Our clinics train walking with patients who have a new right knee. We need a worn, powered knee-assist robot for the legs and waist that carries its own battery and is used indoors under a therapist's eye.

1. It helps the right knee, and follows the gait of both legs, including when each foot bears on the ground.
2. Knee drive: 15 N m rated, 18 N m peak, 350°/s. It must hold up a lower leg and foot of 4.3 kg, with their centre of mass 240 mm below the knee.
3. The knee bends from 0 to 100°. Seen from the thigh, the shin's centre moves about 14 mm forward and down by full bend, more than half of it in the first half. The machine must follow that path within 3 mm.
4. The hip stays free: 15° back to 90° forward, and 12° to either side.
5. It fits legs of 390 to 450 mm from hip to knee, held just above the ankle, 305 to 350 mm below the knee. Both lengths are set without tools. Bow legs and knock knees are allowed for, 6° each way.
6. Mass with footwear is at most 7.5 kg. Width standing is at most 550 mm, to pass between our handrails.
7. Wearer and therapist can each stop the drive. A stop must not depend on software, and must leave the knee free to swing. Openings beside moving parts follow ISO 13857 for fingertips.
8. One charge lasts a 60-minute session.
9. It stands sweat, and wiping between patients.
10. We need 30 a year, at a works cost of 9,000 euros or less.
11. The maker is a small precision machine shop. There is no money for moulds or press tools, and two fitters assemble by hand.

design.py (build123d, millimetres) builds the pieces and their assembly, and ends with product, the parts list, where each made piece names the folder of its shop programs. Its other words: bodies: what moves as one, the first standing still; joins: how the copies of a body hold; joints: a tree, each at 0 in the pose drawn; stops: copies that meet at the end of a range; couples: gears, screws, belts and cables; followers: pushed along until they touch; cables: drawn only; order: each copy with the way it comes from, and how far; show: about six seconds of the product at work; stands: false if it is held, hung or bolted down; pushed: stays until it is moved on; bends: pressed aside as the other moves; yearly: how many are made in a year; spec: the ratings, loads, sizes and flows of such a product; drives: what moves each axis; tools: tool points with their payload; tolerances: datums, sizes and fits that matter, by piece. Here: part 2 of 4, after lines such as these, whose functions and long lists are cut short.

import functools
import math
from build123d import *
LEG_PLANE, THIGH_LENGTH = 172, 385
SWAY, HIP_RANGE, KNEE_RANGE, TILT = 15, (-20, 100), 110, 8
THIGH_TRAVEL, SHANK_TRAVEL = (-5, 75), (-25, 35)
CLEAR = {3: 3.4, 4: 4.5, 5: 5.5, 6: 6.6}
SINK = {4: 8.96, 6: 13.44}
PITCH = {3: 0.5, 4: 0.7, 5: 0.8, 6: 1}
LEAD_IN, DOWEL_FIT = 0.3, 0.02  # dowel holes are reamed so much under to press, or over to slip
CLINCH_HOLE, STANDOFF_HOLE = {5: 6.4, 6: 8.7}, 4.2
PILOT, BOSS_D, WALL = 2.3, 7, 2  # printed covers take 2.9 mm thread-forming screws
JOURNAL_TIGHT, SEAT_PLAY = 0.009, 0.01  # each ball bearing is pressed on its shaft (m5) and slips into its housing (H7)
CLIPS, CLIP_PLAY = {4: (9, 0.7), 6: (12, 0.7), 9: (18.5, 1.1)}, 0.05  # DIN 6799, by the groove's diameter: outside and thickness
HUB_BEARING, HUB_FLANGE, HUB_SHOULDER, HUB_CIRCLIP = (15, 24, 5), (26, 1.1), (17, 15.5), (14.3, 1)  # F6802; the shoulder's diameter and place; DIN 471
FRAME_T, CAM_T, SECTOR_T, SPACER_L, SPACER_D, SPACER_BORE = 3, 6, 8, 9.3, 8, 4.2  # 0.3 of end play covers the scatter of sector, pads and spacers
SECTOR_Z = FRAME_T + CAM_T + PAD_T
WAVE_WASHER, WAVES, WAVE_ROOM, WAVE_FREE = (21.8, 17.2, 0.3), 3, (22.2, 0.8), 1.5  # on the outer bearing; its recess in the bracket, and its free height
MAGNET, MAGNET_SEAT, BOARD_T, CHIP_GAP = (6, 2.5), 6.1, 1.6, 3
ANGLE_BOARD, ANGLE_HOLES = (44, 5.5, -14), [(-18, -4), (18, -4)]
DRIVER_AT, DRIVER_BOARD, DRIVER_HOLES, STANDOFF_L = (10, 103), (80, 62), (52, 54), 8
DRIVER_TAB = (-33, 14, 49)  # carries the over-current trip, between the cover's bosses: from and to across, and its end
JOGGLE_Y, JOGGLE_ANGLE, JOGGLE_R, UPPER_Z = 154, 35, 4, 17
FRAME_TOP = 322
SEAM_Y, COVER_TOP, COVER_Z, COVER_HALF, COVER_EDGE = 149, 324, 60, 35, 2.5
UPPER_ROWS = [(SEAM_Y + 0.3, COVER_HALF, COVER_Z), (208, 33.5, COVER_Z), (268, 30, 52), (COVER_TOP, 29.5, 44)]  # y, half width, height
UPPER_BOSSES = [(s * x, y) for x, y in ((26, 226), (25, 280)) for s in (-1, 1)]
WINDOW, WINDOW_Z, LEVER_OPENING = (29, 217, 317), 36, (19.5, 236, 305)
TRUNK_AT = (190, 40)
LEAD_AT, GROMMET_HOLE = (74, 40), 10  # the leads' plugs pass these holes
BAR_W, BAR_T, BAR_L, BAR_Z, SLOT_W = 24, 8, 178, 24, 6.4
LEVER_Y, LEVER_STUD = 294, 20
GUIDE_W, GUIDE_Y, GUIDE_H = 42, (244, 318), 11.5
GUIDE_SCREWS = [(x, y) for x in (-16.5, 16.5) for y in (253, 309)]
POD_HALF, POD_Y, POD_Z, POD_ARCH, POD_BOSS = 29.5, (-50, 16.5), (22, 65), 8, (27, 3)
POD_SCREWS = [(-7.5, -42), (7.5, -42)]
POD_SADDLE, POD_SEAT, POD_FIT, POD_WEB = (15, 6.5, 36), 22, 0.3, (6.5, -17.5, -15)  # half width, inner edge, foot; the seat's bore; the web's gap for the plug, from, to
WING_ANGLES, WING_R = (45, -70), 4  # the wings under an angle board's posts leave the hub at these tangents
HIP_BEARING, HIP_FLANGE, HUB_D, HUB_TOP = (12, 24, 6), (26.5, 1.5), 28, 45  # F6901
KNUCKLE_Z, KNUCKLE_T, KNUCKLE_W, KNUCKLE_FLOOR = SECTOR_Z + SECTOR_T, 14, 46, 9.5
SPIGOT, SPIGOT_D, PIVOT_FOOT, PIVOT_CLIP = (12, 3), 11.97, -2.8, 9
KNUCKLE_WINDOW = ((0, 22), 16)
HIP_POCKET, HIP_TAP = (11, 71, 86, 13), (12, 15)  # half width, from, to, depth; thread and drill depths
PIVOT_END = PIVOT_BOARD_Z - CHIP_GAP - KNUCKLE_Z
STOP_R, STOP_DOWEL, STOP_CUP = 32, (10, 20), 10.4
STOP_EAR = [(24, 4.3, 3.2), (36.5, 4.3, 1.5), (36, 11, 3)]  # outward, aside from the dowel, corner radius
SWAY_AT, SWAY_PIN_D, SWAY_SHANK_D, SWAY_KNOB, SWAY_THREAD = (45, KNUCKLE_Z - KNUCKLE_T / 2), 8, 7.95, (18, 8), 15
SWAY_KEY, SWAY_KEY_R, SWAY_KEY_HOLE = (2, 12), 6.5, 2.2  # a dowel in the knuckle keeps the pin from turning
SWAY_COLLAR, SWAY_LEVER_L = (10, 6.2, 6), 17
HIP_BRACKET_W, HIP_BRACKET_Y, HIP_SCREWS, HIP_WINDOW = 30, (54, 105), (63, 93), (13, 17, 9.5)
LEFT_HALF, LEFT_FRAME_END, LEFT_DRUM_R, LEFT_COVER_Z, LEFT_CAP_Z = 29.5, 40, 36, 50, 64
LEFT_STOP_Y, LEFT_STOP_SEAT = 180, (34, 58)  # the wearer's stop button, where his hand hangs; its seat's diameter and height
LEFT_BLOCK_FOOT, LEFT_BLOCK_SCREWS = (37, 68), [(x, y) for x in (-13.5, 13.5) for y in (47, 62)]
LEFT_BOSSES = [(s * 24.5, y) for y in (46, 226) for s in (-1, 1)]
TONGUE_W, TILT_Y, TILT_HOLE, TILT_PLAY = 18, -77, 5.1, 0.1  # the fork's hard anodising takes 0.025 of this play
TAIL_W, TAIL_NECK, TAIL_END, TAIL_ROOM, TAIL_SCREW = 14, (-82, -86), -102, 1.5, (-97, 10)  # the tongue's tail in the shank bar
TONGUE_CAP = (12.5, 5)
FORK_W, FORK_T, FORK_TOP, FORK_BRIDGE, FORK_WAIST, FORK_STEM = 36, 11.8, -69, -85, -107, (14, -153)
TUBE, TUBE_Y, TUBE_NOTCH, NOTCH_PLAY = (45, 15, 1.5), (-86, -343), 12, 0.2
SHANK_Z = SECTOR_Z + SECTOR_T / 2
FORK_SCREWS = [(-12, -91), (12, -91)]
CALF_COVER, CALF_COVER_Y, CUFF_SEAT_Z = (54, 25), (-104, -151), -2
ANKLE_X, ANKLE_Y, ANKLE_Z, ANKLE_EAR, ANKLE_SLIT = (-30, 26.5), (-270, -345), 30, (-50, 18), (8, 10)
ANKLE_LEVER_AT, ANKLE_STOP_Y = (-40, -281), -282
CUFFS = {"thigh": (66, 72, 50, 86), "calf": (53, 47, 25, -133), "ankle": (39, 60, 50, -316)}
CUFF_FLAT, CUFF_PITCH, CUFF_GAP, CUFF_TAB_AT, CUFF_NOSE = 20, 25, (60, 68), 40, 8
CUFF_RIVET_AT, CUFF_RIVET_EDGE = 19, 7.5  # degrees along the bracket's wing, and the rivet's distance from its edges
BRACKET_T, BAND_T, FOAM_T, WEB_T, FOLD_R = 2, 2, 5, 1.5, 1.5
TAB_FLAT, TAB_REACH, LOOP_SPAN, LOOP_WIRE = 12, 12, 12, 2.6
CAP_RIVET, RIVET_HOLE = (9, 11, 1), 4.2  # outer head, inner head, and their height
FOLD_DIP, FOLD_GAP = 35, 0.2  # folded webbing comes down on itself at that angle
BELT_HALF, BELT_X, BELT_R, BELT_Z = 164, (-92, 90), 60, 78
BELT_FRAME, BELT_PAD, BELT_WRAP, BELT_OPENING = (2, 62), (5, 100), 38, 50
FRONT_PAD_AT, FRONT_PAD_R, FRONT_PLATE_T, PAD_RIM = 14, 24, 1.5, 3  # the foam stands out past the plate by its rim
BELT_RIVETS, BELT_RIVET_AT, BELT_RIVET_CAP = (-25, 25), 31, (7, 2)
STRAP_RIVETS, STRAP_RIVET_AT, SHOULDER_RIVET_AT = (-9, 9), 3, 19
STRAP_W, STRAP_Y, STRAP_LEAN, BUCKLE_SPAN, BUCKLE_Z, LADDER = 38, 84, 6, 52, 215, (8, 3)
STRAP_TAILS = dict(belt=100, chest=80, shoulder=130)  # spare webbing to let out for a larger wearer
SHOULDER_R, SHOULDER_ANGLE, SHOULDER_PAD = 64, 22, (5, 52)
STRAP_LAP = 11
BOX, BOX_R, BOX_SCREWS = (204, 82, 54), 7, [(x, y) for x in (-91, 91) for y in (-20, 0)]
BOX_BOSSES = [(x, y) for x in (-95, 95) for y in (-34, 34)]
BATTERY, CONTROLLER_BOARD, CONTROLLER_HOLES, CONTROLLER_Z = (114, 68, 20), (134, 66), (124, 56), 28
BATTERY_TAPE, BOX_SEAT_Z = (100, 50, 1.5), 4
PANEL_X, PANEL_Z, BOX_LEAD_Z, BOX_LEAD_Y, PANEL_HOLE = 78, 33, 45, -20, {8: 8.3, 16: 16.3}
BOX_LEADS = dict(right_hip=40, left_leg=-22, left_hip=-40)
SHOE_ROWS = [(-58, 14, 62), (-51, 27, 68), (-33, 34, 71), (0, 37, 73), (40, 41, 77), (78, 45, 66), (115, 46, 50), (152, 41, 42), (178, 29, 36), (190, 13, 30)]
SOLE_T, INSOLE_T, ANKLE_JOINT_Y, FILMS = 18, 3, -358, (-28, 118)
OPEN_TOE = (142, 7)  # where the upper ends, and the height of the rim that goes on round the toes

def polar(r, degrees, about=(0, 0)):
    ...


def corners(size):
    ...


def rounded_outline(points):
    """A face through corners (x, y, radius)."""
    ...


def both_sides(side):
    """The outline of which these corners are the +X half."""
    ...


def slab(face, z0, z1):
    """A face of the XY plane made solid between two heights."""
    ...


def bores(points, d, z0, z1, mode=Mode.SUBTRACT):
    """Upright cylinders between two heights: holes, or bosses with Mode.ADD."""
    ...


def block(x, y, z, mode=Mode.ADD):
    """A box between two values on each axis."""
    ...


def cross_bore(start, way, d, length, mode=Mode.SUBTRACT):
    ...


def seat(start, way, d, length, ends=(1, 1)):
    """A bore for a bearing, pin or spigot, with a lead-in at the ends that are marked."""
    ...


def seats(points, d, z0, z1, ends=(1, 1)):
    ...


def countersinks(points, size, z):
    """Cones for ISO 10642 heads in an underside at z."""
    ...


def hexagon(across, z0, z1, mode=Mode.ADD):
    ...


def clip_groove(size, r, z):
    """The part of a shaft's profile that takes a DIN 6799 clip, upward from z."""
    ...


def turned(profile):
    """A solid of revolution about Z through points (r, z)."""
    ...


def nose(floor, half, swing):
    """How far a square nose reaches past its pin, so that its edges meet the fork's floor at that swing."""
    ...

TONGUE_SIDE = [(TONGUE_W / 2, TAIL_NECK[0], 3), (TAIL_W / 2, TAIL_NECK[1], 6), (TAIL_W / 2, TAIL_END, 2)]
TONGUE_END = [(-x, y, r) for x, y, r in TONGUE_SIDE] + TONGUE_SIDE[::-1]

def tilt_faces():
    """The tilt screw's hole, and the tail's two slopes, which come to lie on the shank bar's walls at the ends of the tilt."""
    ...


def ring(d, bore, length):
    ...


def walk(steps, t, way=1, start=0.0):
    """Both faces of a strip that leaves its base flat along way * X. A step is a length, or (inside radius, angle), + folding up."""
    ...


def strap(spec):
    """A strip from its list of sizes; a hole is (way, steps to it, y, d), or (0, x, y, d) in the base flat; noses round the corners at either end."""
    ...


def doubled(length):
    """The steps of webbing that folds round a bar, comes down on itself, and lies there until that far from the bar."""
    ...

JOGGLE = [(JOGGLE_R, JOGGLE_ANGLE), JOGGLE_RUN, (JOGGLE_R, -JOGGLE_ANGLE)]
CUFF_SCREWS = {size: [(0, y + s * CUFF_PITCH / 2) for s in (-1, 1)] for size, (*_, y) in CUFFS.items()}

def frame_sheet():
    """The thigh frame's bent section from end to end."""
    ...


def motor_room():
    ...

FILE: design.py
def lever_window(rim_z):
    """The well in which the thigh's clamp lever lies; its floor hides the slide, and is open under the lever."""
    half, (y0, y1), (wide, near, far) = WINDOW[0] / 2, WINDOW[1:], LEVER_OPENING
    block((-half - WALL, half + WALL), (y0 - WALL, y1 + WALL), (WINDOW_Z, rim_z))
    add(slab(rounded_outline([(-half, y0, 1.5), (half, y0, 1.5), (half, y1, 1.5), (-half, y1, 1.5)]), WINDOW_Z + WALL, 80), mode=Mode.SUBTRACT)
    add(slab(both_sides([(wide / 2, near, 3), (wide / 2, far, 8)]), WINDOW_Z - 1, 80), mode=Mode.SUBTRACT)
    block((-BAR_W / 2 - 0.6, BAR_W / 2 + 0.6), (COVER_TOP - 4, COVER_TOP + 1), (0, BAR_Z + BAR_T + 0.6), Mode.SUBTRACT)


def make_upper_cover():
    def hull(inset):
        def section(y, half, z):
            face = rounded_outline([(inset - half, -1, 0), (half - inset, -1, 0), (half - inset, z - inset, COVER_EDGE - inset / 2), (inset - half, z - inset, COVER_EDGE - inset / 2)])
            return Plane.XZ.offset(-y) * face.outer_wire()

        first, *rows, last = UPPER_ROWS
        return Solid.make_loft([section(first[0] - inset, *first[1:]), *[section(*row) for row in rows], section(last[0] - inset, *last[1:])], ruled=True)

    def frame(top_half, foot_half, foot_y, top_z, foot_z):
        return Face(Wire.make_polygon([(-foot_half, foot_y, foot_z), (foot_half, foot_y, foot_z), (top_half, COVER_TOP, top_z), (-top_half, COVER_TOP, top_z)])).outer_wire()

    with BuildPart() as raised:
        add(Solid.make_loft([frame(UPPER_ROWS[-1][1] - 0.2, 25, 206, 38, 54), frame(27.5, 17.5, 213, 58, 65)], ruled=True))
        fillet([e for e in raised.edges() if e.center().Z > 55 and e.center().Y < COVER_TOP + 1], 2)
    with BuildPart() as part:
        add(hull(0))
        add(raised.part)
        add(hull(WALL), mode=Mode.SUBTRACT)
        for x, y in UPPER_BOSSES:
            bores([(x, y)], BOSS_D, UPPER_Z, COVER_Z - WALL - (y - 208) * 0.125, Mode.ADD)
        lever_window(54)
        rim = [p for run in walk([JOGGLE_Y, *JOGGLE, 150], FRAME_T) for p in run[1]]
        add(frame_sheet(), mode=Mode.SUBTRACT)
        add(Solid.extrude(Face(Wire.make_polygon([(-50, y, z - 1) for y, z in dict.fromkeys(rim)] + [(-50, rim[-1][0], -5), (-50, 0, -5)])), (100, 0, 0)), mode=Mode.SUBTRACT)
        bores(UPPER_BOSSES, PILOT, UPPER_Z, UPPER_Z + FRAME_T + 10)
        motor_room()
        cross_bore((-COVER_HALF, *TRUNK_AT), (1, 0, 0), 25, 4, Mode.ADD)
        cross_bore((-COVER_HALF - 1, *TRUNK_AT), (1, 0, 0), PANEL_HOLE[16], 6)
    return part.part


# ---------------------------------------------------------------- thigh slide and hip

def make_slide_guide():
    half, z = GUIDE_W / 2, UPPER_Z + FRAME_T
    with BuildPart() as part:
        add(slab(rounded_outline([(-half, GUIDE_Y[0], 2), (half, GUIDE_Y[0], 2), (half, GUIDE_Y[1], 2), (-half, GUIDE_Y[1], 2)]), z, z + GUIDE_H))
        block((-BAR_W / 2 - 0.08, BAR_W / 2 + 0.08), (0, 400), (BAR_Z, 50), Mode.SUBTRACT)
        bores(GUIDE_SCREWS, 4, z, z + GUIDE_H)
        bores([(0, LEVER_Y)], CLEAR[6], z, BAR_Z)
    return part.part


def pivot_hub():
    """Holds a pivot's two flanged bearings well apart, against the moments that the leg puts on them. The wings beside it are tapped for the angle board's posts."""
    bores([(0, 0)], HUB_D, BAR_Z, HUB_TOP, Mode.ADD)
    seats([(0, 0)], HIP_BEARING[1] + SEAT_PLAY, BAR_Z, HUB_TOP)
    bores(ANGLE_HOLES, 3, BAR_Z, BAR_Z + BAR_T)


WING_ROOTS = [(*polar(HUB_D / 2, angle), 0) for angle in WING_ANGLES]
WING_TIP = (*polar(HUB_D / 2 / math.cos(math.radians(WING_ANGLES[0] - WING_ANGLES[1]) / 2), sum(WING_ANGLES) / 2), WING_R)


def make_thigh_bar():
    """Turns on the hip's shaft; the clamp stud meets the slot's ends."""
    near, far = (LEVER_Y - THIGH_LENGTH - v for v in THIGH_TRAVEL)
    with BuildPart() as part:
        with BuildSketch(Plane.XY.offset(BAR_Z)):
            add(both_sides([WING_ROOTS[0], WING_TIP, (BAR_W / 2, -HUB_D / 2, 8), (BAR_W / 2, -BAR_L, 3)]))
            Circle(HUB_D / 2)
            with Locations((0, (near + far) / 2)):
                SlotOverall(near - far + 6, SLOT_W, rotation=90, mode=Mode.SUBTRACT)
        extrude(amount=BAR_T)
        pivot_hub()
        seats([(0, -STOP_R)], STOP_DOWEL[0] - DOWEL_FIT, BAR_Z, BAR_Z + BAR_T)
        bores(POD_SCREWS, CLEAR[3], 0, 50)
    return part.part


POD_LEAD = (-21, -38)


def make_hip_pod():
    """Only a cover. A saddle round the hub and a web on the bar stand on either side of the boss, and take a lean past the angle board."""
    def shell(inset, z0, z1):
        half, (y0, y1) = POD_HALF - inset, (POD_Y[0] + inset, POD_Y[1] - inset)
        with BuildSketch(mode=Mode.PRIVATE) as plan:
            with BuildLine():
                Polyline((-half, y1 - POD_ARCH), (-half, y0), (half, y0), (half, y1 - POD_ARCH))
                ThreePointArc((half, y1 - POD_ARCH), (0, y1), (-half, y1 - POD_ARCH))
            make_face()
            fillet(plan.vertices(), 4 - inset)
        return slab(plan.sketch_local.face(), z0, z1)

    (wide, edge, foot), (gap, *web), face, top = POD_SADDLE, POD_WEB, BAR_Z + BAR_T, POD_Z[1] - 1
    with BuildPart(mode=Mode.PRIVATE) as saddle:
        block((-wide, wide), (edge, POD_Y[1]), (foot, top))
        add(shell(WALL / 2, *POD_Z), mode=Mode.INTERSECT)
        seats([(0, 0)], HUB_D + POD_FIT, foot, HUB_TOP + HIP_FLANGE[1], (1, 0))
        bores([(0, 0)], POD_SEAT, foot, top)
    with BuildPart() as part:
        add(shell(0, *POD_Z))
        fillet(part.edges().group_by(Axis.Z)[-1], 2)
        bores([(0, 0)], POD_BOSS[0], POD_Z[1] - 1, POD_Z[1] + POD_BOSS[1], Mode.ADD)
        fillet(part.edges().group_by(Axis.Z)[-1], 1.2)
        add(shell(WALL, POD_Z[0] - 1, POD_Z[1] - WALL), mode=Mode.SUBTRACT)
        add(saddle.part)
        for s, (x, y) in zip((-1, 1), POD_SCREWS):
            block((s * gap, s * (POD_HALF - 1)), web, (face, top))
            block((x - WALL / 2, x + WALL / 2), (POD_Y[0] + 1, y), (face + 1, top))
        bores(POD_SCREWS, BOSS_D, face, top, Mode.ADD)
        bores(POD_SCREWS, PILOT, BAR_Z, BAR_Z + BAR_T + 10)
        block((-BAR_W / 2 - 0.3, BAR_W / 2 + 0.3), (POD_Y[0] - 1, POD_Y[0] + 3), (0, BAR_Z + BAR_T + 0.3), Mode.SUBTRACT)
        block((1 - POD_HALF, -BAR_W / 2 - 1.5), (POD_Y[0] + 1.5, POD_LEAD[1] + 7), (POD_Z[0], POD_Z[0] + WALL))
        bores([POD_LEAD], GROMMET_HOLE, POD_Z[0], POD_Z[0] + WALL)
    return part.part


def make_left_hip_pod():
    return mirror(make_hip_pod(), Plane.YZ)


PIVOT_SEATS = (BAR_Z - HIP_FLANGE[1] - KNUCKLE_Z, HUB_TOP + HIP_FLANGE[1] - KNUCKLE_Z)
PIVOT_D, PIVOT_COLLAR, PIVOT_TAP = HIP_BEARING[0] + JOURNAL_TIGHT, (22, 3.5, 15), (13, 16)


def make_pivot_shaft():
    """Stands on a knuckle or on the left tongue, and carries two bearings and a magnet."""
    r, spigot, foot, (s0, s1), (collar_d, collar_l, shoulder_d) = PIVOT_D / 2, SPIGOT_D / 2, PIVOT_FOOT, PIVOT_SEATS, PIVOT_COLLAR
    with BuildPart() as part:
        add(turned([(0, foot), (spigot - 0.3, foot), (spigot, foot + 0.3), (spigot, 0), (collar_d / 2, 0), (collar_d / 2, collar_l), (shoulder_d / 2, collar_l), (shoulder_d / 2, s0), (r, s0), (r, s1),
                    *clip_groove(PIVOT_CLIP, r, s1), (r, PIVOT_END - 0.3), (r - 0.3, PIVOT_END), (0, PIVOT_END)]))
        bores([(0, 0)], 6, foot, foot + PIVOT_TAP[0])
        bores([(0, 0)], 6 - PITCH[6], foot, foot + PIVOT_TAP[1])
        bores([(0, 0)], MAGNET_SEAT, PIVOT_END - MAGNET[1], PIVOT_END)
    return part.part


def stop_rim(first, last):
    """Corners of a rim round a pivot, with an ear at each end of the stop dowel's run between two angles."""
    behind, ahead = ([(*polar(aside, angle + 90 * side, polar(out, angle)), r) for out, aside, r in STOP_EAR] for angle, side in ((first, -1), (last, 1)))
    return [*behind[::-1], (*polar(STOP_EAR[1][0], (first + last) / 2), 20), *ahead]


def pivot_seat(under, first, last):
    """Seat and screw hole for a pivot shaft, and a shallow cup in each ear, which spreads the stop dowel's blow."""
    seats([(0, 0)], SPIGOT[0], KNUCKLE_Z - SPIGOT[1], KNUCKLE_Z, (0, 1))
    bores([(0, 0)], CLEAR[6], under, KNUCKLE_Z)
    countersinks([(0, 0)], 6, under)
    short = math.degrees((STOP_CUP - STOP_DOWEL[0]) / 2 / STOP_R)
    bores([polar(STOP_R, first + short), polar(STOP_R, last - short)], STOP_CUP, under, KNUCKLE_Z)


def make_hip_knuckle():
    """Hangs on the sideways pin and holds the hip's shaft."""
    half, gap, top, floor = KNUCKLE_W / 2, HIP_BRACKET_W / 2 + 0.1, SWAY_AT[0] + 8, SWAY_AT[0] - KNUCKLE_FLOOR
    swing, cheek = [a - 90 for a in HIP_RANGE], [(half, top, 2), (gap, top, 1), (gap, floor, 3.2)]
    with BuildPart() as part:
        add(slab(rounded_outline([(-half, -10, 20), *stop_rim(*swing), (half, 26, 10), *cheek, *[(-x, y, r) for x, y, r in cheek[::-1]]]), KNUCKLE_Z - KNUCKLE_T, KNUCKLE_Z))
        pivot_seat(KNUCKLE_Z - KNUCKLE_T, *swing)
        bores([KNUCKLE_WINDOW[0]], KNUCKLE_WINDOW[1], 0, KNUCKLE_Z)
        seat((-half, *SWAY_AT), (1, 0, 0), SWAY_PIN_D, KNUCKLE_W)
        cross_bore((-half, SWAY_AT[0] - SWAY_KEY_R, SWAY_AT[1]), (1, 0, 0), SWAY_KEY[0] - DOWEL_FIT, half - gap + 3)
    return part.part


def make_left_hip_knuckle():
    return mirror(make_hip_knuckle(), Plane.YZ)


BELT_SEAT_Z = BELT_HALF - LEG_PLANE


def make_hip_bracket():
    """Screwed to the belt's frame; its square nose stops the knuckle's sideways swing."""
    half, end = HIP_BRACKET_W / 2, SWAY_AT[0] - nose(KNUCKLE_FLOOR, KNUCKLE_T / 2, SWAY)
    (w, h, deep), (wide, y0, y1, hollow) = HIP_WINDOW, HIP_POCKET
    with BuildPart() as part:
        add(slab(rounded_outline([(-half, end, 3.6), (half, end, 3.6), (half, HIP_BRACKET_Y[1], 2), (-half, HIP_BRACKET_Y[1], 2)]), BELT_SEAT_Z, KNUCKLE_Z))
        block((-half, half), (0, HIP_BRACKET_Y[0]), (BELT_SEAT_Z, KNUCKLE_Z - KNUCKLE_T), Mode.SUBTRACT)
        add(slab(rounded_outline([(x, HIP_SCREWS[0] + y, 2.2) for x, y in ((-w / 2, -h / 2), (w / 2, -h / 2), (w / 2, h / 2), (-w / 2, h / 2))]), KNUCKLE_Z - deep, KNUCKLE_Z), mode=Mode.SUBTRACT)
        add(slab(rounded_outline([(-wide, y0, 3.5), (wide, y0, 3.5), (wide, y1, 3.5), (-wide, y1, 3.5)]), BELT_SEAT_Z, BELT_SEAT_Z + hollow), mode=Mode.SUBTRACT)
        bores([(0, HIP_SCREWS[0])], CLEAR[5], BELT_SEAT_Z, KNUCKLE_Z)
        bores([(0, HIP_SCREWS[1])], 5, BELT_SEAT_Z, BELT_SEAT_Z + HIP_TAP[0])
        bores([(0, HIP_SCREWS[1])], 5 - PITCH[5], BELT_SEAT_Z, BELT_SEAT_Z + HIP_TAP[1])
        seat((-half, *SWAY_AT), (1, 0, 0), SWAY_PIN_D, HIP_BRACKET_W)
    return part.part


SWAY_GRIP = KNUCKLE_W + 0.2


def make_hip_pin():
    """Pulled out by its knob to take the leg off the belt. The lever tightens the collar on its shoulder, so the knuckle stays free."""
    r, (knob_d, knob_l), end = SWAY_SHANK_D / 2, SWAY_KNOB, SWAY_GRIP + SWAY_THREAD
    with BuildPart() as part:
        add(turned([(0, -knob_l), (knob_d / 2 - 0.5, -knob_l), (knob_d / 2, 0.5 - knob_l), (knob_d / 2, 0), (r, 0), (r, SWAY_GRIP - 0.3), (r - 0.3, SWAY_GRIP), (2.3, SWAY_GRIP), (2.3, SWAY_GRIP + 2), (3, SWAY_GRIP + 2), (3, end - 0.7), (2.3, end), (0, end)]))
        bores([(0, -SWAY_KEY_R)], SWAY_KEY_HOLE, -knob_l, 0)
    return part.part


# ---------------------------------------------------------------- left thigh link, which only measures

def make_left_frame():
    with BuildPart() as part:
        add(slab(rounded_outline([(-LEFT_HALF, LEFT_FRAME_END, 3), (LEFT_HALF, LEFT_FRAME_END, 3), (LEFT_HALF, FRAME_TOP, 3), (-LEFT_HALF, FRAME_TOP, 3)]), UPPER_Z, UPPER_Z + FRAME_T))
        with BuildSketch():
            with Locations((0, 172)):
                SlotOverall(116, 30, rotation=90)
        extrude(amount=40, mode=Mode.SUBTRACT)
        bores(GUIDE_SCREWS + LEFT_BLOCK_SCREWS, CLEAR[4], 0, 40)
        bores(LEFT_BOSSES, CLEAR[3], 0, 40)
        bores(CUFF_SCREWS["thigh"], CLINCH_HOLE[5], 0, 40)
        bores([(0, LEVER_Y)], CLINCH_HOLE[6], 0, 40)
    return part.part


def make_left_knee_block():
    """Holds the left knee's bearings."""
    half, (wide, end) = HUB_D / 2, LEFT_BLOCK_FOOT
    side = [WING_ROOTS[1], WING_TIP, (half, 8, 10), (half, STOP_R - 8, 10), (wide / 2, LEFT_FRAME_END, 6), (wide / 2, end, 3)]
    with BuildPart() as part:
        with BuildSketch(Plane.XY.offset(UPPER_Z + FRAME_T)):
            add(both_sides(side))
            Circle(half)
        extrude(amount=BAR_Z + BAR_T - UPPER_Z - FRAME_T)
        block((-wide, wide), (-half, LEFT_FRAME_END + 1), (0, BAR_Z), Mode.SUBTRACT)
        pivot_hub()
        seats([(0, STOP_R)], STOP_DOWEL[0] - DOWEL_FIT, BAR_Z, BAR_Z + BAR_T)
        bores(LEFT_BLOCK_SCREWS, 4, 0, 50)
    return part.part


def make_left_tongue():
    half, swing = TONGUE_W / 2, (90 - KNEE_RANGE, 90)
    with BuildPart() as part:
        with BuildSketch(Plane.XY.offset(SECTOR_Z)):
            add(rounded_outline([(-18, 0, 20), (-half, -24, 20), *TONGUE_END, (half, -28, 8), *stop_rim(*swing)]))
        extrude(amount=SECTOR_T)
        pivot_seat(SECTOR_Z, *swing)
        tilt_faces()
    return part.part


LEFT_LEADS = [(240, 34), (70, 36)]


def make_left_cover():
    def shell(inset, z0, z1):
        half = LEFT_HALF - inset
        with BuildSketch(mode=Mode.PRIVATE) as plan:
            add(rounded_outline([(-half, 0, 0), (half, 0, 0), (half, COVER_TOP - inset, 4 - inset), (-half, COVER_TOP - inset, 4 - inset)]))
            Circle(LEFT_DRUM_R - inset)
            fillet([v for v in plan.vertices() if 5 < v.Y < LEFT_DRUM_R], 20 + inset)
        return slab(plan.sketch_local.face(), z0, z1)

    z, ceiling, caps = UPPER_Z + FRAME_T, LEFT_COVER_Z - WALL, [((0, LEFT_STOP_Y), *LEFT_STOP_SEAT), ((0, 0), 2 * LEFT_DRUM_R - 6, LEFT_CAP_Z)]
    with BuildPart() as part:
        add(shell(0, z, LEFT_COVER_Z))
        fillet(part.edges().group_by(Axis.Z)[-1], COVER_EDGE)
        for at, d, top in caps:
            bores([at], d, ceiling, top, Mode.ADD)
            fillet(part.edges().group_by(Axis.Z)[-1], 2)
            bores([at], d - 2 * WALL, z, top - WALL)
        add(shell(WALL, z - 1, ceiling), mode=Mode.SUBTRACT)
        bores([(0, LEFT_STOP_Y)], PANEL_HOLE[16], ceiling, LEFT_STOP_SEAT[1])
        bores(LEFT_BOSSES, BOSS_D, z, ceiling + 0.5, Mode.ADD)
        bores(LEFT_BOSSES, PILOT, z, z + 10)
        lever_window(LEFT_COVER_Z + 3)
        for y, height in LEFT_LEADS:
            cross_bore((LEFT_HALF + 1, y, height), (-1, 0, 0), GROMMET_HOLE, 4)
    return part.part


def make_cuff_spacer():
    """Brings the left thigh cuff in to the leg."""
    y = CUFFS["thigh"][3]
    with BuildPart() as part:
        add(slab(rounded_outline([(-9, y - 22, 4), (9, y - 22, 4), (9, y + 22, 4), (-9, y + 22, 4)]), 0, UPPER_Z))
        bores(CUFF_SCREWS["thigh"], CLEAR[5], 0, UPPER_Z)
    return part.part


# ---------------------------------------------------------------- shank

def make_tongue_cap():
    half, (length, high) = TONGUE_W / 2 - 0.4, TONGUE_CAP
    with BuildPart() as part:
        block((-half, half), (FORK_TOP - length, FORK_TOP), (KNUCKLE_Z, KNUCKLE_Z + high))
        chamfer(part.edges().filter_by(Axis.Y).group_by(Axis.Z)[-1], 2)
    return part.part


FORK_Z, FORK_FACE = (SHANK_Z - FORK_T / 2, SHANK_Z + FORK_T / 2), SHANK_Z + TUBE[1] / 2

def make_shank_fork():
    """Its cheeks hold the tongue at the tilt screw and again at its tail, 20 mm lower, where a set screw locks the tilt. The stem lies in the shank bar."""
    half, (stem, end), head_end = FORK_W / 2, FORK_STEM, TUBE_Y[0] - TUBE_NOTCH + NOTCH_PLAY
    gap = [(x + TILT_PLAY / 2, y - TAIL_ROOM, 2.7) for x, y, _ in TONGUE_SIDE]

    with BuildPart() as part:
        add(slab(both_sides([(half, FORK_TOP, 2), (half, FORK_WAIST, 3), (stem / 2, FORK_WAIST - 8, 6), (stem / 2, end, 3)]), *FORK_Z))
        add(slab(both_sides([(half, FORK_TOP, 2), (half, head_end, 2.2)]), FORK_Z[1], FORK_FACE))
        add(slab(both_sides([(gap[0][0], 0, 0), *gap]), FORK_Z[0], FORK_FACE - TUBE[2]), mode=Mode.SUBTRACT)
        add(slab(both_sides([(gap[0][0], 0, 0), (gap[0][0], FORK_BRIDGE, 2.7)]), SHANK_Z, FORK_FACE), mode=Mode.SUBTRACT)
        chamfer([e for e in part.edges().filter_by(Axis.Z).group_by(Axis.Y)[-1] if abs(e.center().X) < half - 3], 2 * LEAD_IN)
        bores(FORK_SCREWS, CLEAR[4], 0, 30)
        bores(FORK_SCREWS, 8, FORK_Z[1], FORK_FACE)
        bores(CUFF_SCREWS["calf"], 5, 0, 30)
        cross_bore((-half, TILT_Y, SHANK_Z), (1, 0, 0), TILT_HOLE, FORK_W)
        cross_bore((-half, TAIL_SCREW[0], SHANK_Z), (1, 0, 0), 5, half)
    return part.part


def tube_room(y0, y1, play):
    w, h, _ = TUBE
    block((-w / 2 - play, w / 2 + play), (y0, y1), (SHANK_Z - h / 2 - play, SHANK_Z + h / 2 + play), Mode.SUBTRACT)


TUBE_SLOT = (ANKLE_STOP_Y - SHANK_TRAVEL[0] + 2, ANKLE_STOP_Y - SHANK_TRAVEL[1] - 2)


def make_shank_bar():
    (w, h, wall), (top, end), notch = TUBE, TUBE_Y, FORK_W / 2 + NOTCH_PLAY
    with BuildPart() as part:
        block((-w / 2, w / 2), TUBE_Y, (SHANK_Z - h / 2, SHANK_Z + h / 2))
        fillet(part.edges().filter_by(Axis.Y), wall)
        tube_room(top, end, -wall)
        add(slab(rounded_outline([(-notch, top + 5, 0), (-notch, top - TUBE_NOTCH, 2.2), (notch, top - TUBE_NOTCH, 2.2), (notch, top + 5, 0)]), SHANK_Z, 30), mode=Mode.SUBTRACT)
        cross_bore((-w / 2, TAIL_SCREW[0], SHANK_Z), (1, 0, 0), CLEAR[5], wall)  # for the tilt's set screw
        bores(FORK_SCREWS, CLEAR[4], 0, SHANK_Z)
        bores(CUFF_SCREWS["calf"], CLEAR[5], 0, SHANK_Z)
        with BuildSketch():
            with Locations((0, sum(TUBE_SLOT) / 2)):
                SlotOverall(TUBE_SLOT[0] - TUBE_SLOT[1], 4.6, rotation=90)  # for the ankle clamp's stop screw
        extrude(amount=SHANK_Z, mode=Mode.SUBTRACT)
    return part.part


def make_calf_cover():
    """A sleeve on the shank bar; its back is the calf cuff's seat."""
    half, face = CALF_COVER[0] / 2, CALF_COVER[1]
    with BuildPart() as part:
        block((-half, half), CALF_COVER_Y, (CUFF_SEAT_Z, face))
        chamfer(part.edges().filter_by(Axis.Y).group_by(Axis.Z)[0], 5)
        fillet(part.edges().filter_by(Axis.Y).group_by(Axis.Z)[-1], 1.5)
        tube_room(*CALF_COVER_Y, 0.3)
        block((-CUFF_FLAT / 2, CUFF_FLAT / 2), CALF_COVER_Y, (CUFF_SEAT_Z, SHANK_Z - TUBE[1] / 2))
        bores(CUFF_SCREWS["calf"], CLEAR[5], CUFF_SEAT_Z, SHANK_Z)
    return part.part


def make_ankle_clamp():
    """A slit collar that slides on the shank bar; the cam lever draws its two ears together."""
    (x0, x1), (ear_x, ear_z) = ANKLE_X, ANKLE_EAR
    body, ears = [(x0, CUFF_SEAT_Z, 3), (x1, CUFF_SEAT_Z, 3), (x1, ANKLE_Z, 6), (x0, ANKLE_Z, 4)], [(ear_x, CUFF_SEAT_Z, 3), (0, CUFF_SEAT_Z, 3), (0, ear_z, 3), (ear_x, ear_z, 3)]
    with BuildPart() as part:
        for section in (body, ears):
            solid = Solid.extrude(Plane.XZ.offset(-ANKLE_Y[0]) * rounded_outline(section), (0, ANKLE_Y[1] - ANKLE_Y[0], 0))
            add(solid.fillet(2.5, [e for g in (0, -1) for e in solid.edges().group_by(Axis.Y)[g]]))
        tube_room(*ANKLE_Y, 0.25)
        block((-TUBE[0] / 2 - 0.25, -14), ANKLE_Y, (SHANK_Z + TUBE[1] / 2, ANKLE_Z - 2))  # the jaw, drawn shut on the bar
        block((ear_x, 0), ANKLE_Y, ANKLE_SLIT, Mode.SUBTRACT)
        block((-14, 17), ANKLE_Y, (SHANK_Z + TUBE[1] / 2, ANKLE_Z - 4.5), Mode.SUBTRACT)
        bores([ANKLE_LEVER_AT], CLEAR[6], CUFF_SEAT_Z, ear_z)
        with BuildSketch(Plane.XY.offset(CUFF_SEAT_Z)):
            with Locations(ANKLE_LEVER_AT):
                RegularPolygon(5.2, 6, major_radius=False)
        extrude(amount=NUTS["ISO4032"][6][1], mode=Mode.SUBTRACT)
        bores(CUFF_SCREWS["ankle"], 6, CUFF_SEAT_Z, SHANK_Z)
        bores([(0, ANKLE_STOP_Y)], 5, CUFF_SEAT_Z, SHANK_Z)
    return part.part


def make_left_ankle_clamp():
    return mirror(make_ankle_clamp(), Plane.YZ)


# ---------------------------------------------------------------- cuffs
# Each lies about its seat: the bracket's flat is under z = 0, and the limb further down.

def band_width(size):
    return max(CUFFS[size][1] - 9, 38)


def wing_rivets(size):
    """Which wing of the bracket, and where across it."""
    return [(way, s * (band_width(size) / 2 - CUFF_RIVET_EDGE)) for way in (-1, 1) for s in (-1, 1)]


def cuff_layers(size):
    """Bracket, band, pad, strap and tab of one cuff."""
    r, width, web, _ = CUFFS[size]
    screws, wing = [s * CUFF_PITCH / 2 for s in (-1, 1)], [(r, -CUFF_RIVET_AT - round(math.degrees(CUFF_RIVET_EDGE / r)))]

    def rivets(inside):
        return [(way, [(inside, -CUFF_RIVET_AT)], y, RIVET_HOLE) for way, y in wing_rivets(size)]

    def hoop(t, outer, wide, short, holes=()):
        return dict(t=t, width=wide, flat=CUFF_FLAT, on=[(outer - t, short - CUFF_GAP[0])], back=[(outer - t, -180), CUFF_FLAT, (outer - t, CUFF_GAP[1] + short - 180)],
                    holes=[*[(0, 0, y, 11) for y in screws], *holes], noses=dict.fromkeys((-1, 1), CUFF_NOSE - short))

    reach, fold = 180 - loop_bars(size)[2], TAB_REACH - TAB_FLAT / 2
    return dict(
        bracket=dict(t=BRACKET_T, width=band_width(size), flat=CUFF_FLAT, back=wing, on=wing, holes=[(0, 0, y, CLEAR[5]) for y in screws] + rivets(r), noses={-1: 3, 1: 3}),
        band=hoop(BAND_T, r, band_width(size), 3, [*rivets(r - BAND_T), (1, [(r - BAND_T, -CUFF_TAB_AT)], 0, RIVET_HOLE)]),
        pad=hoop(FOAM_T, r - BAND_T, width, 0),
        strap=dict(t=WEB_T, width=web, flat=CUFF_FLAT, on=[(r, reach), (FOLD_R, -180), (fold_back_radius(r), -CUFF_RETURN)]),
        tab=dict(t=WEB_T, width=web, flat=TAB_FLAT, on=[fold, *doubled(TAB_REACH + TAB_FLAT / 2)], holes=[(0, 0, 0, RIVET_HOLE), (1, [fold, *doubled(TAB_REACH)], 0, RIVET_HOLE)], noses={-1: 5, 1: 5}))


CUFF_RETURN = 80  # the strap's end is laid back on itself; the hook and loop that holds it is left as a gap


def fold_back_radius(r):
    return round(r + WEB_T + 2 * FOLD_R - (2 * FOLD_R - 0.8) / (1 - math.cos(math.radians(CUFF_RETURN))), 1)


def loop_bars(size):
    """The loop's two bars as (x, z) about the front arc's centre, and the angle at which the second lies."""
    lift = CUFFS[size][0] + WEB_T + FOLD_R
    first = polar(TAB_REACH, -CUFF_TAB_AT, polar(lift, 90 - CUFF_TAB_AT))
    far = math.hypot(*first)
    angle = math.degrees(math.atan2(*first) + math.acos((far**2 + lift**2 - LOOP_SPAN**2) / (2 * far * lift)))
    return first, polar(lift, 90 - angle), round(angle, 1)


def make_thigh_cuff_bracket():
    return strap(cuff_layers("thigh")["bracket"])


def make_calf_cuff_bracket():
    return strap(cuff_layers("calf")["bracket"])


def make_ankle_cuff_bracket():
    return strap(cuff_layers("ankle")["bracket"])


def make_thigh_cuff_band():
    return strap(cuff_layers("thigh")["band"])


def make_calf_cuff_band():
    return strap(cuff_layers("calf")["band"])


def make_ankle_cuff_band():
    return strap(cuff_layers("ankle")["band"])


def make_thigh_cuff_pad():
    return strap(cuff_layers("thigh")["pad"])


def make_calf_cuff_pad():
    return strap(cuff_layers("calf")["pad"])


def make_ankle_cuff_pad():
    return strap(cuff_layers("ankle")["pad"])


def make_thigh_cuff_strap():
    return strap(cuff_layers("thigh")["strap"])


def make_calf_cuff_strap():
    return strap(cuff_layers("calf")["strap"])


def make_ankle_cuff_strap():
    return strap(cuff_layers("ankle")["strap"])


def make_wide_tab():
    return strap(cuff_layers("thigh")["tab"])


def make_narrow_tab():
    return strap(cuff_layers("calf")["tab"])


def make_loop(web):
    """A welded wire loop for that width of webbing."""
    with BuildPart() as part:
        with BuildSketch():
            RectangleRounded(LOOP_SPAN + LOOP_WIRE, web + 2 * LOOP_WIRE + 3, LOOP_WIRE + 1.2)
            RectangleRounded(LOOP_SPAN - LOOP_WIRE, web + 3, 1.2, mode=Mode.SUBTRACT)
        extrude(amount=LOOP_WIRE / 2, both=True)
        fillet([e for g in (0, -1) for e in part.edges().group_by(Axis.Z)[g]], LOOP_WIRE / 2 - 0.1)
    return part.part


# ---------------------------------------------------------------- harness
# Frame and pad start from the middle of the back: X runs round the waist, Y up, Z outward.

BACK_FLAT, SIDE_FLAT = 2 * (BELT_HALF - BELT_R), BELT_X[1] - BELT_X[0] - 2 * BELT_R
TO_HIP = -BELT_X[0] - BELT_R


def belt_layer(t, outer, width, wrap, screw_d, rivets=()):
    bend = (outer - t, -90)
    steps = [bend, SIDE_FLAT, (outer - t, -wrap)]
    holes = [(way, [bend, TO_HIP], y - BELT_Z, d) for way in (-1, 1) for y, d in zip(HIP_SCREWS, screw_d[1:])]
    holes += [(0, x, y, screw_d[0]) for x, y in BOX_SCREWS]
    return dict(t=t, width=width, flat=BACK_FLAT, back=steps, on=steps, holes=holes + list(rivets))


PAD_R = BELT_R - BELT_FRAME[0]
PLATE_R, FRONT_FLAT = PAD_R - FRONT_PLATE_T, BACK_FLAT / 2 - BELT_OPENING
SHOULDER_RIVETS = [(s * x, y) for s in (-1, 1) for x, y in (polar(aside, -STRAP_LEAN, polar(SHOULDER_RIVET_AT, 90 - STRAP_LEAN, (STRAP_Y, 0))) for aside in STRAP_RIVETS)]
FRAME_RIVETS = [*[(way, [(PAD_R, -90), SIDE_FLAT, (PAD_R, -BELT_RIVET_AT)], y, RIVET_HOLE) for way in (-1, 1) for y in BELT_RIVETS],
                *[(way, [(PAD_R, -90), SIDE_FLAT - STRAP_RIVET_AT], y, RIVET_HOLE) for way in (-1, 1) for y in STRAP_RIVETS],
                *[(0, x, y, RIVET_HOLE) for x, y in SHOULDER_RIVETS]]
LAID = WEB_T + FOLD_GAP  # how far a tail lies over its strap
CHEST_X, SHOULDER_X = BELT_X[1] + 2 * LAID, BELT_X[0] + BELT_FRAME[0] + WEB_T
SHOULDER_SIDE = round(((CHEST_X - SHOULDER_X) / 2 - SHOULDER_R * math.cos(math.radians(SHOULDER_ANGLE))) / (1 - math.cos(math.radians(SHOULDER_ANGLE))), 2)
STRAP_START, CHEST_START, CHEST_END = SHOULDER_RIVET_AT - STRAP_LAP, -22, BUCKLE_Z - BELT_Z - BUCKLE_SPAN / 2
SHOULDER_START, BELT_FRONT = CHEST_END + BUCKLE_SPAN + LADDER[0], (BACK_FLAT - BUCKLE_SPAN) / 2


def tail(name, straight, r):
    """A strap's spare end, which lies on its straight and then on its curve."""
    return [*doubled(straight), (r + LAID, round(math.degrees((STRAP_TAILS[name] - straight) / r)))]


HARNESS = dict(
    belt_frame=belt_layer(BELT_FRAME[0], BELT_R, BELT_FRAME[1], BELT_WRAP, (CLINCH_HOLE[5], CLINCH_HOLE[5], CLEAR[5]), FRAME_RIVETS),
    belt_pad=belt_layer(BELT_PAD[0], PAD_R, BELT_PAD[1], FRONT_PAD_AT - 1, (12, 12, 12)),
    front_plate=dict(t=FRONT_PLATE_T, width=BELT_PAD[1] - 2 * PAD_RIM, flat=FRONT_FLAT - PAD_RIM, back=[(PLATE_R, FRONT_PAD_AT + round(math.degrees(PAD_RIM / PLATE_R)) - 90)], noses={-1: PAD_RIM, 1: FRONT_PAD_R - PAD_RIM},
                     holes=[(-1, [(PLATE_R, BELT_RIVET_AT - 90)], y, RIVET_HOLE) for y in BELT_RIVETS]),
    front_pad=dict(t=BELT_PAD[0], width=BELT_PAD[1], flat=FRONT_FLAT, back=[(PLATE_R - BELT_PAD[0], FRONT_PAD_AT - 90)], noses={1: FRONT_PAD_R}),
    belt_strap=dict(t=WEB_T, width=STRAP_W, flat=BELT_FRONT, back=[(BELT_R, -90), STRAP_RIVET_AT + STRAP_LAP], on=tail("belt", BELT_FRONT, BELT_R),
                    holes=[(-1, [(BELT_R, -90), STRAP_RIVET_AT], y, RIVET_HOLE) for y in STRAP_RIVETS]),
    chest_strap=dict(t=WEB_T, width=STRAP_W, flat=CHEST_END - CHEST_START, back=[(LAID, -180), -2 * CHEST_START], on=doubled(STRAP_TAILS["chest"])),
    shoulder_strap=dict(t=WEB_T, width=STRAP_W, flat=SHOULDER_START - STRAP_START, holes=[(0, SHOULDER_RIVET_AT - (STRAP_START + SHOULDER_START) / 2, y, RIVET_HOLE) for y in STRAP_RIVETS],
                        on=[(SHOULDER_SIDE, -SHOULDER_ANGLE), (SHOULDER_R, 2 * SHOULDER_ANGLE - 180), (SHOULDER_SIDE, -SHOULDER_ANGLE), LADDER[0], *tail("shoulder", LADDER[0], SHOULDER_SIDE)]),
    shoulder_pad=dict(t=SHOULDER_PAD[0], width=SHOULDER_PAD[1], flat=1, back=[(SHOULDER_R - SHOULDER_PAD[0], -48)], on=[(SHOULDER_R - SHOULDER_PAD[0], -48)], noses={-1: 8, 1: 8}))


def make_belt_frame():
    return strap(HARNESS["belt_frame"])


def make_belt_pad():
    return strap(HARNESS["belt_pad"])


def make_front_plate():
    """Riveted to the frame's end; it carries the front pad, which covers the rivets' flat heads."""
    return strap(HARNESS["front_plate"])


def make_front_pad():
    return strap(HARNESS["front_pad"])


def make_belt_strap():
    return strap(HARNESS["belt_strap"])


def make_chest_strap():
    return strap(HARNESS["chest_strap"])


def make_shoulder_strap():
    return strap(HARNESS["shoulder_strap"])


def make_shoulder_pad():
    return strap(HARNESS["shoulder_pad"])


def make_buckle():
    """A side-release buckle, closed, with a ladder lock at each end: the strap folds round the inner bar, and the outer one pinches its tail."""
    half, web, (lock, bar) = BUCKLE_SPAN / 2, STRAP_W / 2 + 0.8, LADDER
    with BuildPart() as part:
        add(slab(rounded_outline([(x * (half + lock + bar), y * (web + 3), 3) for x, y in ((-1, -1), (1, -1), (1, 1), (-1, 1))]), -3, 4.5))
        chamfer(part.edges().group_by(Axis.Z)[-1], 0.9)
        for s in (-1, 1):
            block((s * (half - 5.5), s * (half + lock)), (-web, web), (-5, 6), Mode.SUBTRACT)
            block((s * half, s * 2 * half), (-web, web), (-5, LAID - FOLD_R), Mode.SUBTRACT)
            cross_bore((s * half, -web - 1, 0), (0, 1, 0), 2 * FOLD_R - 0.1, 2 * web + 2, Mode.ADD)
            bores([(-2, s * (web + 5))], 19, 2.5, 6)
            bores([(-2, s * (web + 8))], 19, -5, 6)
        block((10, 10.6), (-30, 30), (3.5, 6), Mode.SUBTRACT)
    return part.part


# ---------------------------------------------------------------- control box and boards

def box_plan(inset):
    x, y = BOX[0] / 2 - inset, BOX[1] / 2 - inset
    return rounded_outline([(a, b, BOX_R - inset) for a, b in ((-x, -y), (x, -y), (x, y), (-x, y))])


def make_control_box():
    """Holds the battery between ribs and the controller over it."""
    w, h, deep = BOX[0] / 2, BOX[1] / 2, BOX[2]
    with BuildPart() as part:
        add(slab(box_plan(0), 0, deep))
        add(slab(box_plan(WALL), WALL, deep), mode=Mode.SUBTRACT)
        bores(BOX_BOSSES, BOSS_D + 3.5, 1, deep, Mode.ADD)
        bores(BOX_BOSSES, PILOT, deep - 10, deep)
        bores(corners(CONTROLLER_HOLES), BOSS_D, 1, CONTROLLER_Z, Mode.ADD)
        bores(corners(CONTROLLER_HOLES), PILOT, CONTROLLER_Z - 10, CONTROLLER_Z)
        for s in (-1, 1):
            block((s * (BATTERY[0] / 2 + 0.5), s * (BATTERY[0] / 2 + 2.5)), (-28, 28), (1, 8.5))
            for x in (-30, 30):
                block((x - 1, x + 1), (s * (BATTERY[1] / 2 + 0.5), s * (h - 1)), (1, 16))
        bores(BOX_SCREWS, 13, 1, BOX_SEAT_Z, Mode.ADD)
        bores(BOX_SCREWS, CLEAR[5], 0, BOX_SEAT_Z)
        bores(SHOULDER_RIVETS, CAP_RIVET[0] + 4, 1, BOX_SEAT_Z, Mode.ADD)
        bores(SHOULDER_RIVETS, CAP_RIVET[0] + 1, 0, CAP_RIVET[2] + 0.5)
        cross_bore((PANEL_X, -h, PANEL_Z), (0, 1, 0), PANEL_HOLE[16], 2 * h)
        block((-PANEL_X - 6.5, -PANEL_X + 6.5), (h - 3, h + 1), (PANEL_Z - 9.6, PANEL_Z + 9.6), Mode.SUBTRACT)
        cross_bore((-w - 1, 0, PANEL_Z), (1, 0, 0), PANEL_HOLE[8], 4)
        for x in BOX_LEADS.values():
            cross_bore((x, -h - 1, BOX_LEAD_Z), (0, 1, 0), PANEL_HOLE[8], 4)
    return part.part


def make_box_lid():
    with BuildPart() as part:
        add(slab(box_plan(0), 0, WALL + 0.5))
        chamfer(part.edges().group_by(Axis.Z)[-1], 1)
        for s in (-1, 1):
            block((-78, 78), (s * (BOX[1] / 2 - WALL - 0.3), s * (BOX[1] / 2 - 2 * WALL - 0.3)), (-3, 0))
        bores(BOX_BOSSES, CLEAR[3], 0, 3)
    return part.part


def board(x, y, holes):
    with BuildPart() as part:
        block(x, y, (0, BOARD_T))
        bores(holes, 3.2, 0, BOARD_T)
    return part.part


def make_angle_board():
    """Hangs with its parts toward the magnet."""
    return board((-ANGLE_BOARD[0] / 2, ANGLE_BOARD[0] / 2), ANGLE_BOARD[1:], ANGLE_HOLES)


def make_driver_board():
    (x, y), (x0, x1, end) = (v / 2 for v in DRIVER_BOARD), DRIVER_TAB
    with BuildPart() as part:
        add(slab(rounded_outline([(-x, -y, 0), (x, -y, 0), (x, y, 0), (x1, y, 1), (x1, end, 0), (x0, end, 0), (x0, y, 1), (-x, y, 0)]), 0, BOARD_T))
        bores(corners(DRIVER_HOLES), 3.2, 0, BOARD_T)
    return part.part


def make_controller_board():
    return board(*[(-v / 2, v / 2) for v in CONTROLLER_BOARD], corners(CONTROLLER_HOLES))


# ---------------------------------------------------------------- shoes; X forward, Z up from the sole

def shoe_plan(inset):
    side = [(x + inset * (x < 0) - inset * (x > 150), half - inset) for x, half, _ in SHOE_ROWS]
    with BuildSketch(mode=Mode.PRIVATE) as plan:
        with BuildLine():
            Spline(*side, *[(x, -y) for x, y in side[::-1]], periodic=True)
        make_face()
    face = plan.sketch_local.face()
    return face if face.normal_at().Z > 0 else -face


def shoe_upper(inset, rows):
    def section(x, half, high):
        w, h = half - inset, high - inset - SOLE_T
        arch = [(x, w * a, SOLE_T + h * b) for a, b in ((1, 0), (0.97, 0.4), (0.72, 0.84), (0, 1), (-0.72, 0.84), (-0.97, 0.4), (-1, 0))]
        low = [(x, -w, SOLE_T - 2), (x, w, SOLE_T - 2)]
        return Wire([Edge.make_spline([Vector(p) for p in arch]), Edge.make_line(arch[-1], low[0]), Edge.make_line(*low), Edge.make_line(low[1], arch[0])])

    return Solid.make_loft([section(*row) for row in rows])


def make_shoe():
    """A bought walking shoe with an open toe and three straps through loops; left and right are drawn alike."""
    with BuildPart() as part:
        add(shoe_upper(0, SHOE_ROWS))
        straps, loops = shoe_upper(-2.5, SHOE_ROWS), shoe_upper(-4.5, SHOE_ROWS)
        for x0, x1 in ((52, 70), (78, 96), (104, 120)):
            add(straps & Solid.make_box(x1 - x0, 120, 80, Plane((x0, -60, SOLE_T + 12))))
            for y in (-29, 25):
                add(loops & Solid.make_box(x1 - x0 + 4, 4, 80, Plane((x0 - 2, y, SOLE_T + 14))))
        add(shoe_upper(2.5, [(SHOE_ROWS[0][0] + 2.5, *SHOE_ROWS[0][1:]), *SHOE_ROWS[1:-1], (SHOE_ROWS[-1][0] - 2.5, *SHOE_ROWS[-1][1:])]), mode=Mode.SUBTRACT)
        block((OPEN_TOE[0], 2 * OPEN_TOE[0]), (-60, 60), (SOLE_T + OPEN_TOE[1], 100), Mode.SUBTRACT)
        add(slab(shoe_plan(-3), 0, SOLE_T))
        add(Solid.extrude(Face(Wire.make_polygon([(5, -60, -1), (5, -60, 9), (70, -60, -1)])), (0, 120, 0)), mode=Mode.SUBTRACT)
        with BuildSketch(Plane.XY.offset(48)):
            with Locations((-6, 0)):
                Ellipse(46, 28)
        extrude(amount=60, mode=Mode.SUBTRACT)
    return part.part


def make_insole():
    """Lies on the two force films; their lead leaves by the notch in its heel."""
    with BuildPart() as part:
        add(slab(rounded_outline([(-48, -25, 22), (30, -30, 60), (120, -41, 60), (179, -23, 22), (179, 23, 22), (120, 41, 60), (30, 30, 60), (-48, 25, 22)]), 0, INSOLE_T))
        with BuildSketch():
            with Locations((FILMS[0] - 20, 0)):
                SlotOverall(28, 6)
        extrude(amount=INSOLE_T, mode=Mode.SUBTRACT)
    return part.part


# ---------------------------------------------------------------- bought parts

SCREW_HEADS = {"ISO4762": {3: (5.5, 3), 4: (7, 4), 5: (8.5, 5)}, "ISO7380": {3: (5.7, 1.65), 4: (7.6, 2.2), 5: (9.5, 2.75)}, "TAPPING": {2.2: (4.2, 1.8), 2.9: (5.5, 2.4)}}
NUTS = {"ISO10511": {4: (7, 5), 5: (8, 6.2)}, "ISO4032": {6: (10, 5.2)}}


@functools.cache
def make_screw(kind, d, length):
    r = d / 2
    shank = [(0, -length), (0.76 * r, -length), (r, 0.12 * d - length)] if kind != "TAPPING" else [(0, -length), (0.2 * r, -length), (r, 0.8 * d - length)]
    if kind == "ISO10642":
        head, top = [(r, r - SINK[d] / 2), (SINK[d] / 2, 0), (0, 0)], 0
    else:
        across, top = SCREW_HEADS[kind][d]
        crown = [(across / 2, 0.9 * top), (0.45 * across, top)] if kind == "ISO4762" else [(across / 2, 0.15 * top), (0.42 * across, 0.6 * top), (0.26 * across, top)]
        head = [(r, 0), (across / 2, 0), *crown, (0, top)]
    with BuildPart() as part:
        add(turned(shank + head))
        hexagon((0.8 if kind == "ISO4762" else 0.62) * d, top - 0.42 * d, top, Mode.SUBTRACT)
    return part.part


def make_nut(across, high, d):
    with BuildPart() as part:
        hexagon(across, 0, high)
        bores([(0, 0)], d, 0, high)
    return part.part


def make_dowel(d, length):
    r, edge = d / 2, d / 10
    with BuildPart() as part:
        add(turned([(0, 0), (r - edge, 0), (r, edge), (r, length - edge), (r - edge, length), (0, length)]))
    return part.part


def make_clip(size):
    outside, thick = CLIPS[size]
    with BuildPart() as part:
        bores([(0, 0)], outside, 0, thick, Mode.ADD)
        bores([(0, 0)], size, 0, thick)
        block((0, outside), (-0.43 * size, 0.43 * size), (0, thick), Mode.SUBTRACT)
    return part.part


def make_circlip():
    groove_d, thick = HUB_CIRCLIP
    with BuildPart() as part:
        bores([(0, 0)], groove_d + 3.4, 0, thick, Mode.ADD)
        bores([(9, -2.4), (9, 2.4)], 3.6, 0, thick, Mode.ADD)
        bores([(0, 0)], groove_d, 0, thick)
        bores([(9, -2.4), (9, 2.4)], 1.7, 0, thick)
        block((0, groove_d), (-0.8, 0.8), (0, thick), Mode.SUBTRACT)
    return part.part


def make_set_screw(d, length):
    with BuildPart() as part:
        add(turned([(0, -length), (0.38 * d, -length), (d / 2, 0.12 * d - length), (d / 2, 0), (0, 0)]))
        hexagon(d / 2, -0.7 * d, 0, Mode.SUBTRACT)
    return part.part


def race(bearing):
    """Where a ball bearing's two rings are drawn to meet."""
    return round(bearing[0] + (bearing[1] - bearing[0]) / 3 - 0.2, 1)


def make_inner_ring(bearing):
    return ring(race(bearing), bearing[0], bearing[2])


def make_flanged_ring(bearing, flange):
    """A flanged bearing's outer ring, its flange on z = 0."""
    (_, d, wide), (flange_d, flange_t), inside = bearing, flange, race(bearing) / 2 + 0.05
    with BuildPart() as part:
        add(turned([(inside, 0), (flange_d / 2, 0), (flange_d / 2, flange_t), (d / 2, flange_t), (d / 2, wide), (inside, wide)]))
    return part.part


def make_disc(d, high):
    with BuildPart() as part:
        bores([(0, 0)], d, 0, high, Mode.ADD)
    return part.part


def make_insert(d, length):
    with BuildPart() as part:
        bores([(0, 0)], d + 1, -length, 0, Mode.ADD)
        bores([(0, 0)], d, -length, 0)
    return part.part


def make_clinch_nut(d, across, high):
    shank = CLINCH_HOLE[d] / 2
    with BuildPart() as part:
        add(turned([(d / 2, -0.9), (shank, -0.9), (shank, 0), (across / 2, 0), (across / 2, high), (d / 2, high)]))
    return part.part


def make_board_post(length):
    with BuildPart() as part:
        hexagon(5, 0, length)
        bores([(0, 0)], 3, -6, 0, Mode.ADD)
        bores([(0, 0)], 3, length - 7, length)
    return part.part


def make_wave_washer():
    """Drawn 0.1 into the bearing's ring and into the bracket, on which it presses."""
    (d, bore, t), steps = WAVE_WASHER, 48 // WAVES
    middle, swing = (WAVE_ROOM[1] - t) / 2, (WAVE_ROOM[1] - t) / 2 + 0.1

    def section(k):
        z = middle + swing * math.cos(math.tau * k / steps)
        return Wire.make_polygon([(*polar(across / 2, 360 * k / steps / WAVES), z + lift) for across, lift in ((bore, 0), (d, 0), (d, t), (bore, t))])

    with BuildPart() as part:
        with PolarLocations(0, WAVES):
            add(Solid.make_loft([section(k) for k in range(steps + 1)], ruled=True))
    return part.part


def make_cap_rivet(grip, cap=CAP_RIVET[::2]):
    """As set; the wide flat head lies on the webbing or plastic, and under the pad."""
    (outer, dome), (_, inner, high) = cap, CAP_RIVET
    with BuildPart() as part:
        add(turned([(0, dome), (outer / 4, 0.9 * dome), (outer / 2, 0.3 * dome), (outer / 2, 0), (2, 0), (2, -grip), (inner / 2, -grip), (inner / 2, -grip - 0.4 * high), (inner / 4, -grip - high), (0, -grip - high)]))
    return part.part


def make_cam_lever():
    """Closed: the thrust washer bears on z = 0, the handle lies toward -Y."""
    with BuildPart() as part:
        with BuildSketch(Plane.YZ):
            add(rounded_outline([(8.5, 4.5, 8.4), (8.5, 21.5, 8.4), (-55, 22, 2), (-55, 17, 2), (-16, 15.5, 10), (-6, 4.5, 6)]))
        extrude(amount=7, both=True)
        fillet([e for g in (0, -1) for e in part.edges().group_by(Axis.X)[g]], 1.2)
        cross_bore((-7.5, 0, 13), (1, 0, 0), 8, 15, Mode.ADD)
        bores([(0, 0)], 18, 0, 5.5, Mode.ADD)
        bores([(0, 0)], 6, -LEVER_STUD, 0, Mode.ADD)
    return part.part


def make_pin_lever():
    """So short that it turns all round beside the belt's frame."""
    with BuildPart() as part:
        add(turned([(3, 0), (5, 0), (5, 7), (6, 7), (6, 22), (0, 22), (0, 12), (3, 12)]))
        with BuildSketch(Plane.YZ):
            add(rounded_outline([(3, 13, 0), (SWAY_LEVER_L, 17, 2), (SWAY_LEVER_L, 23, 2), (3, 21.5, 0)]))
        extrude(amount=4, both=True)
    return part.part
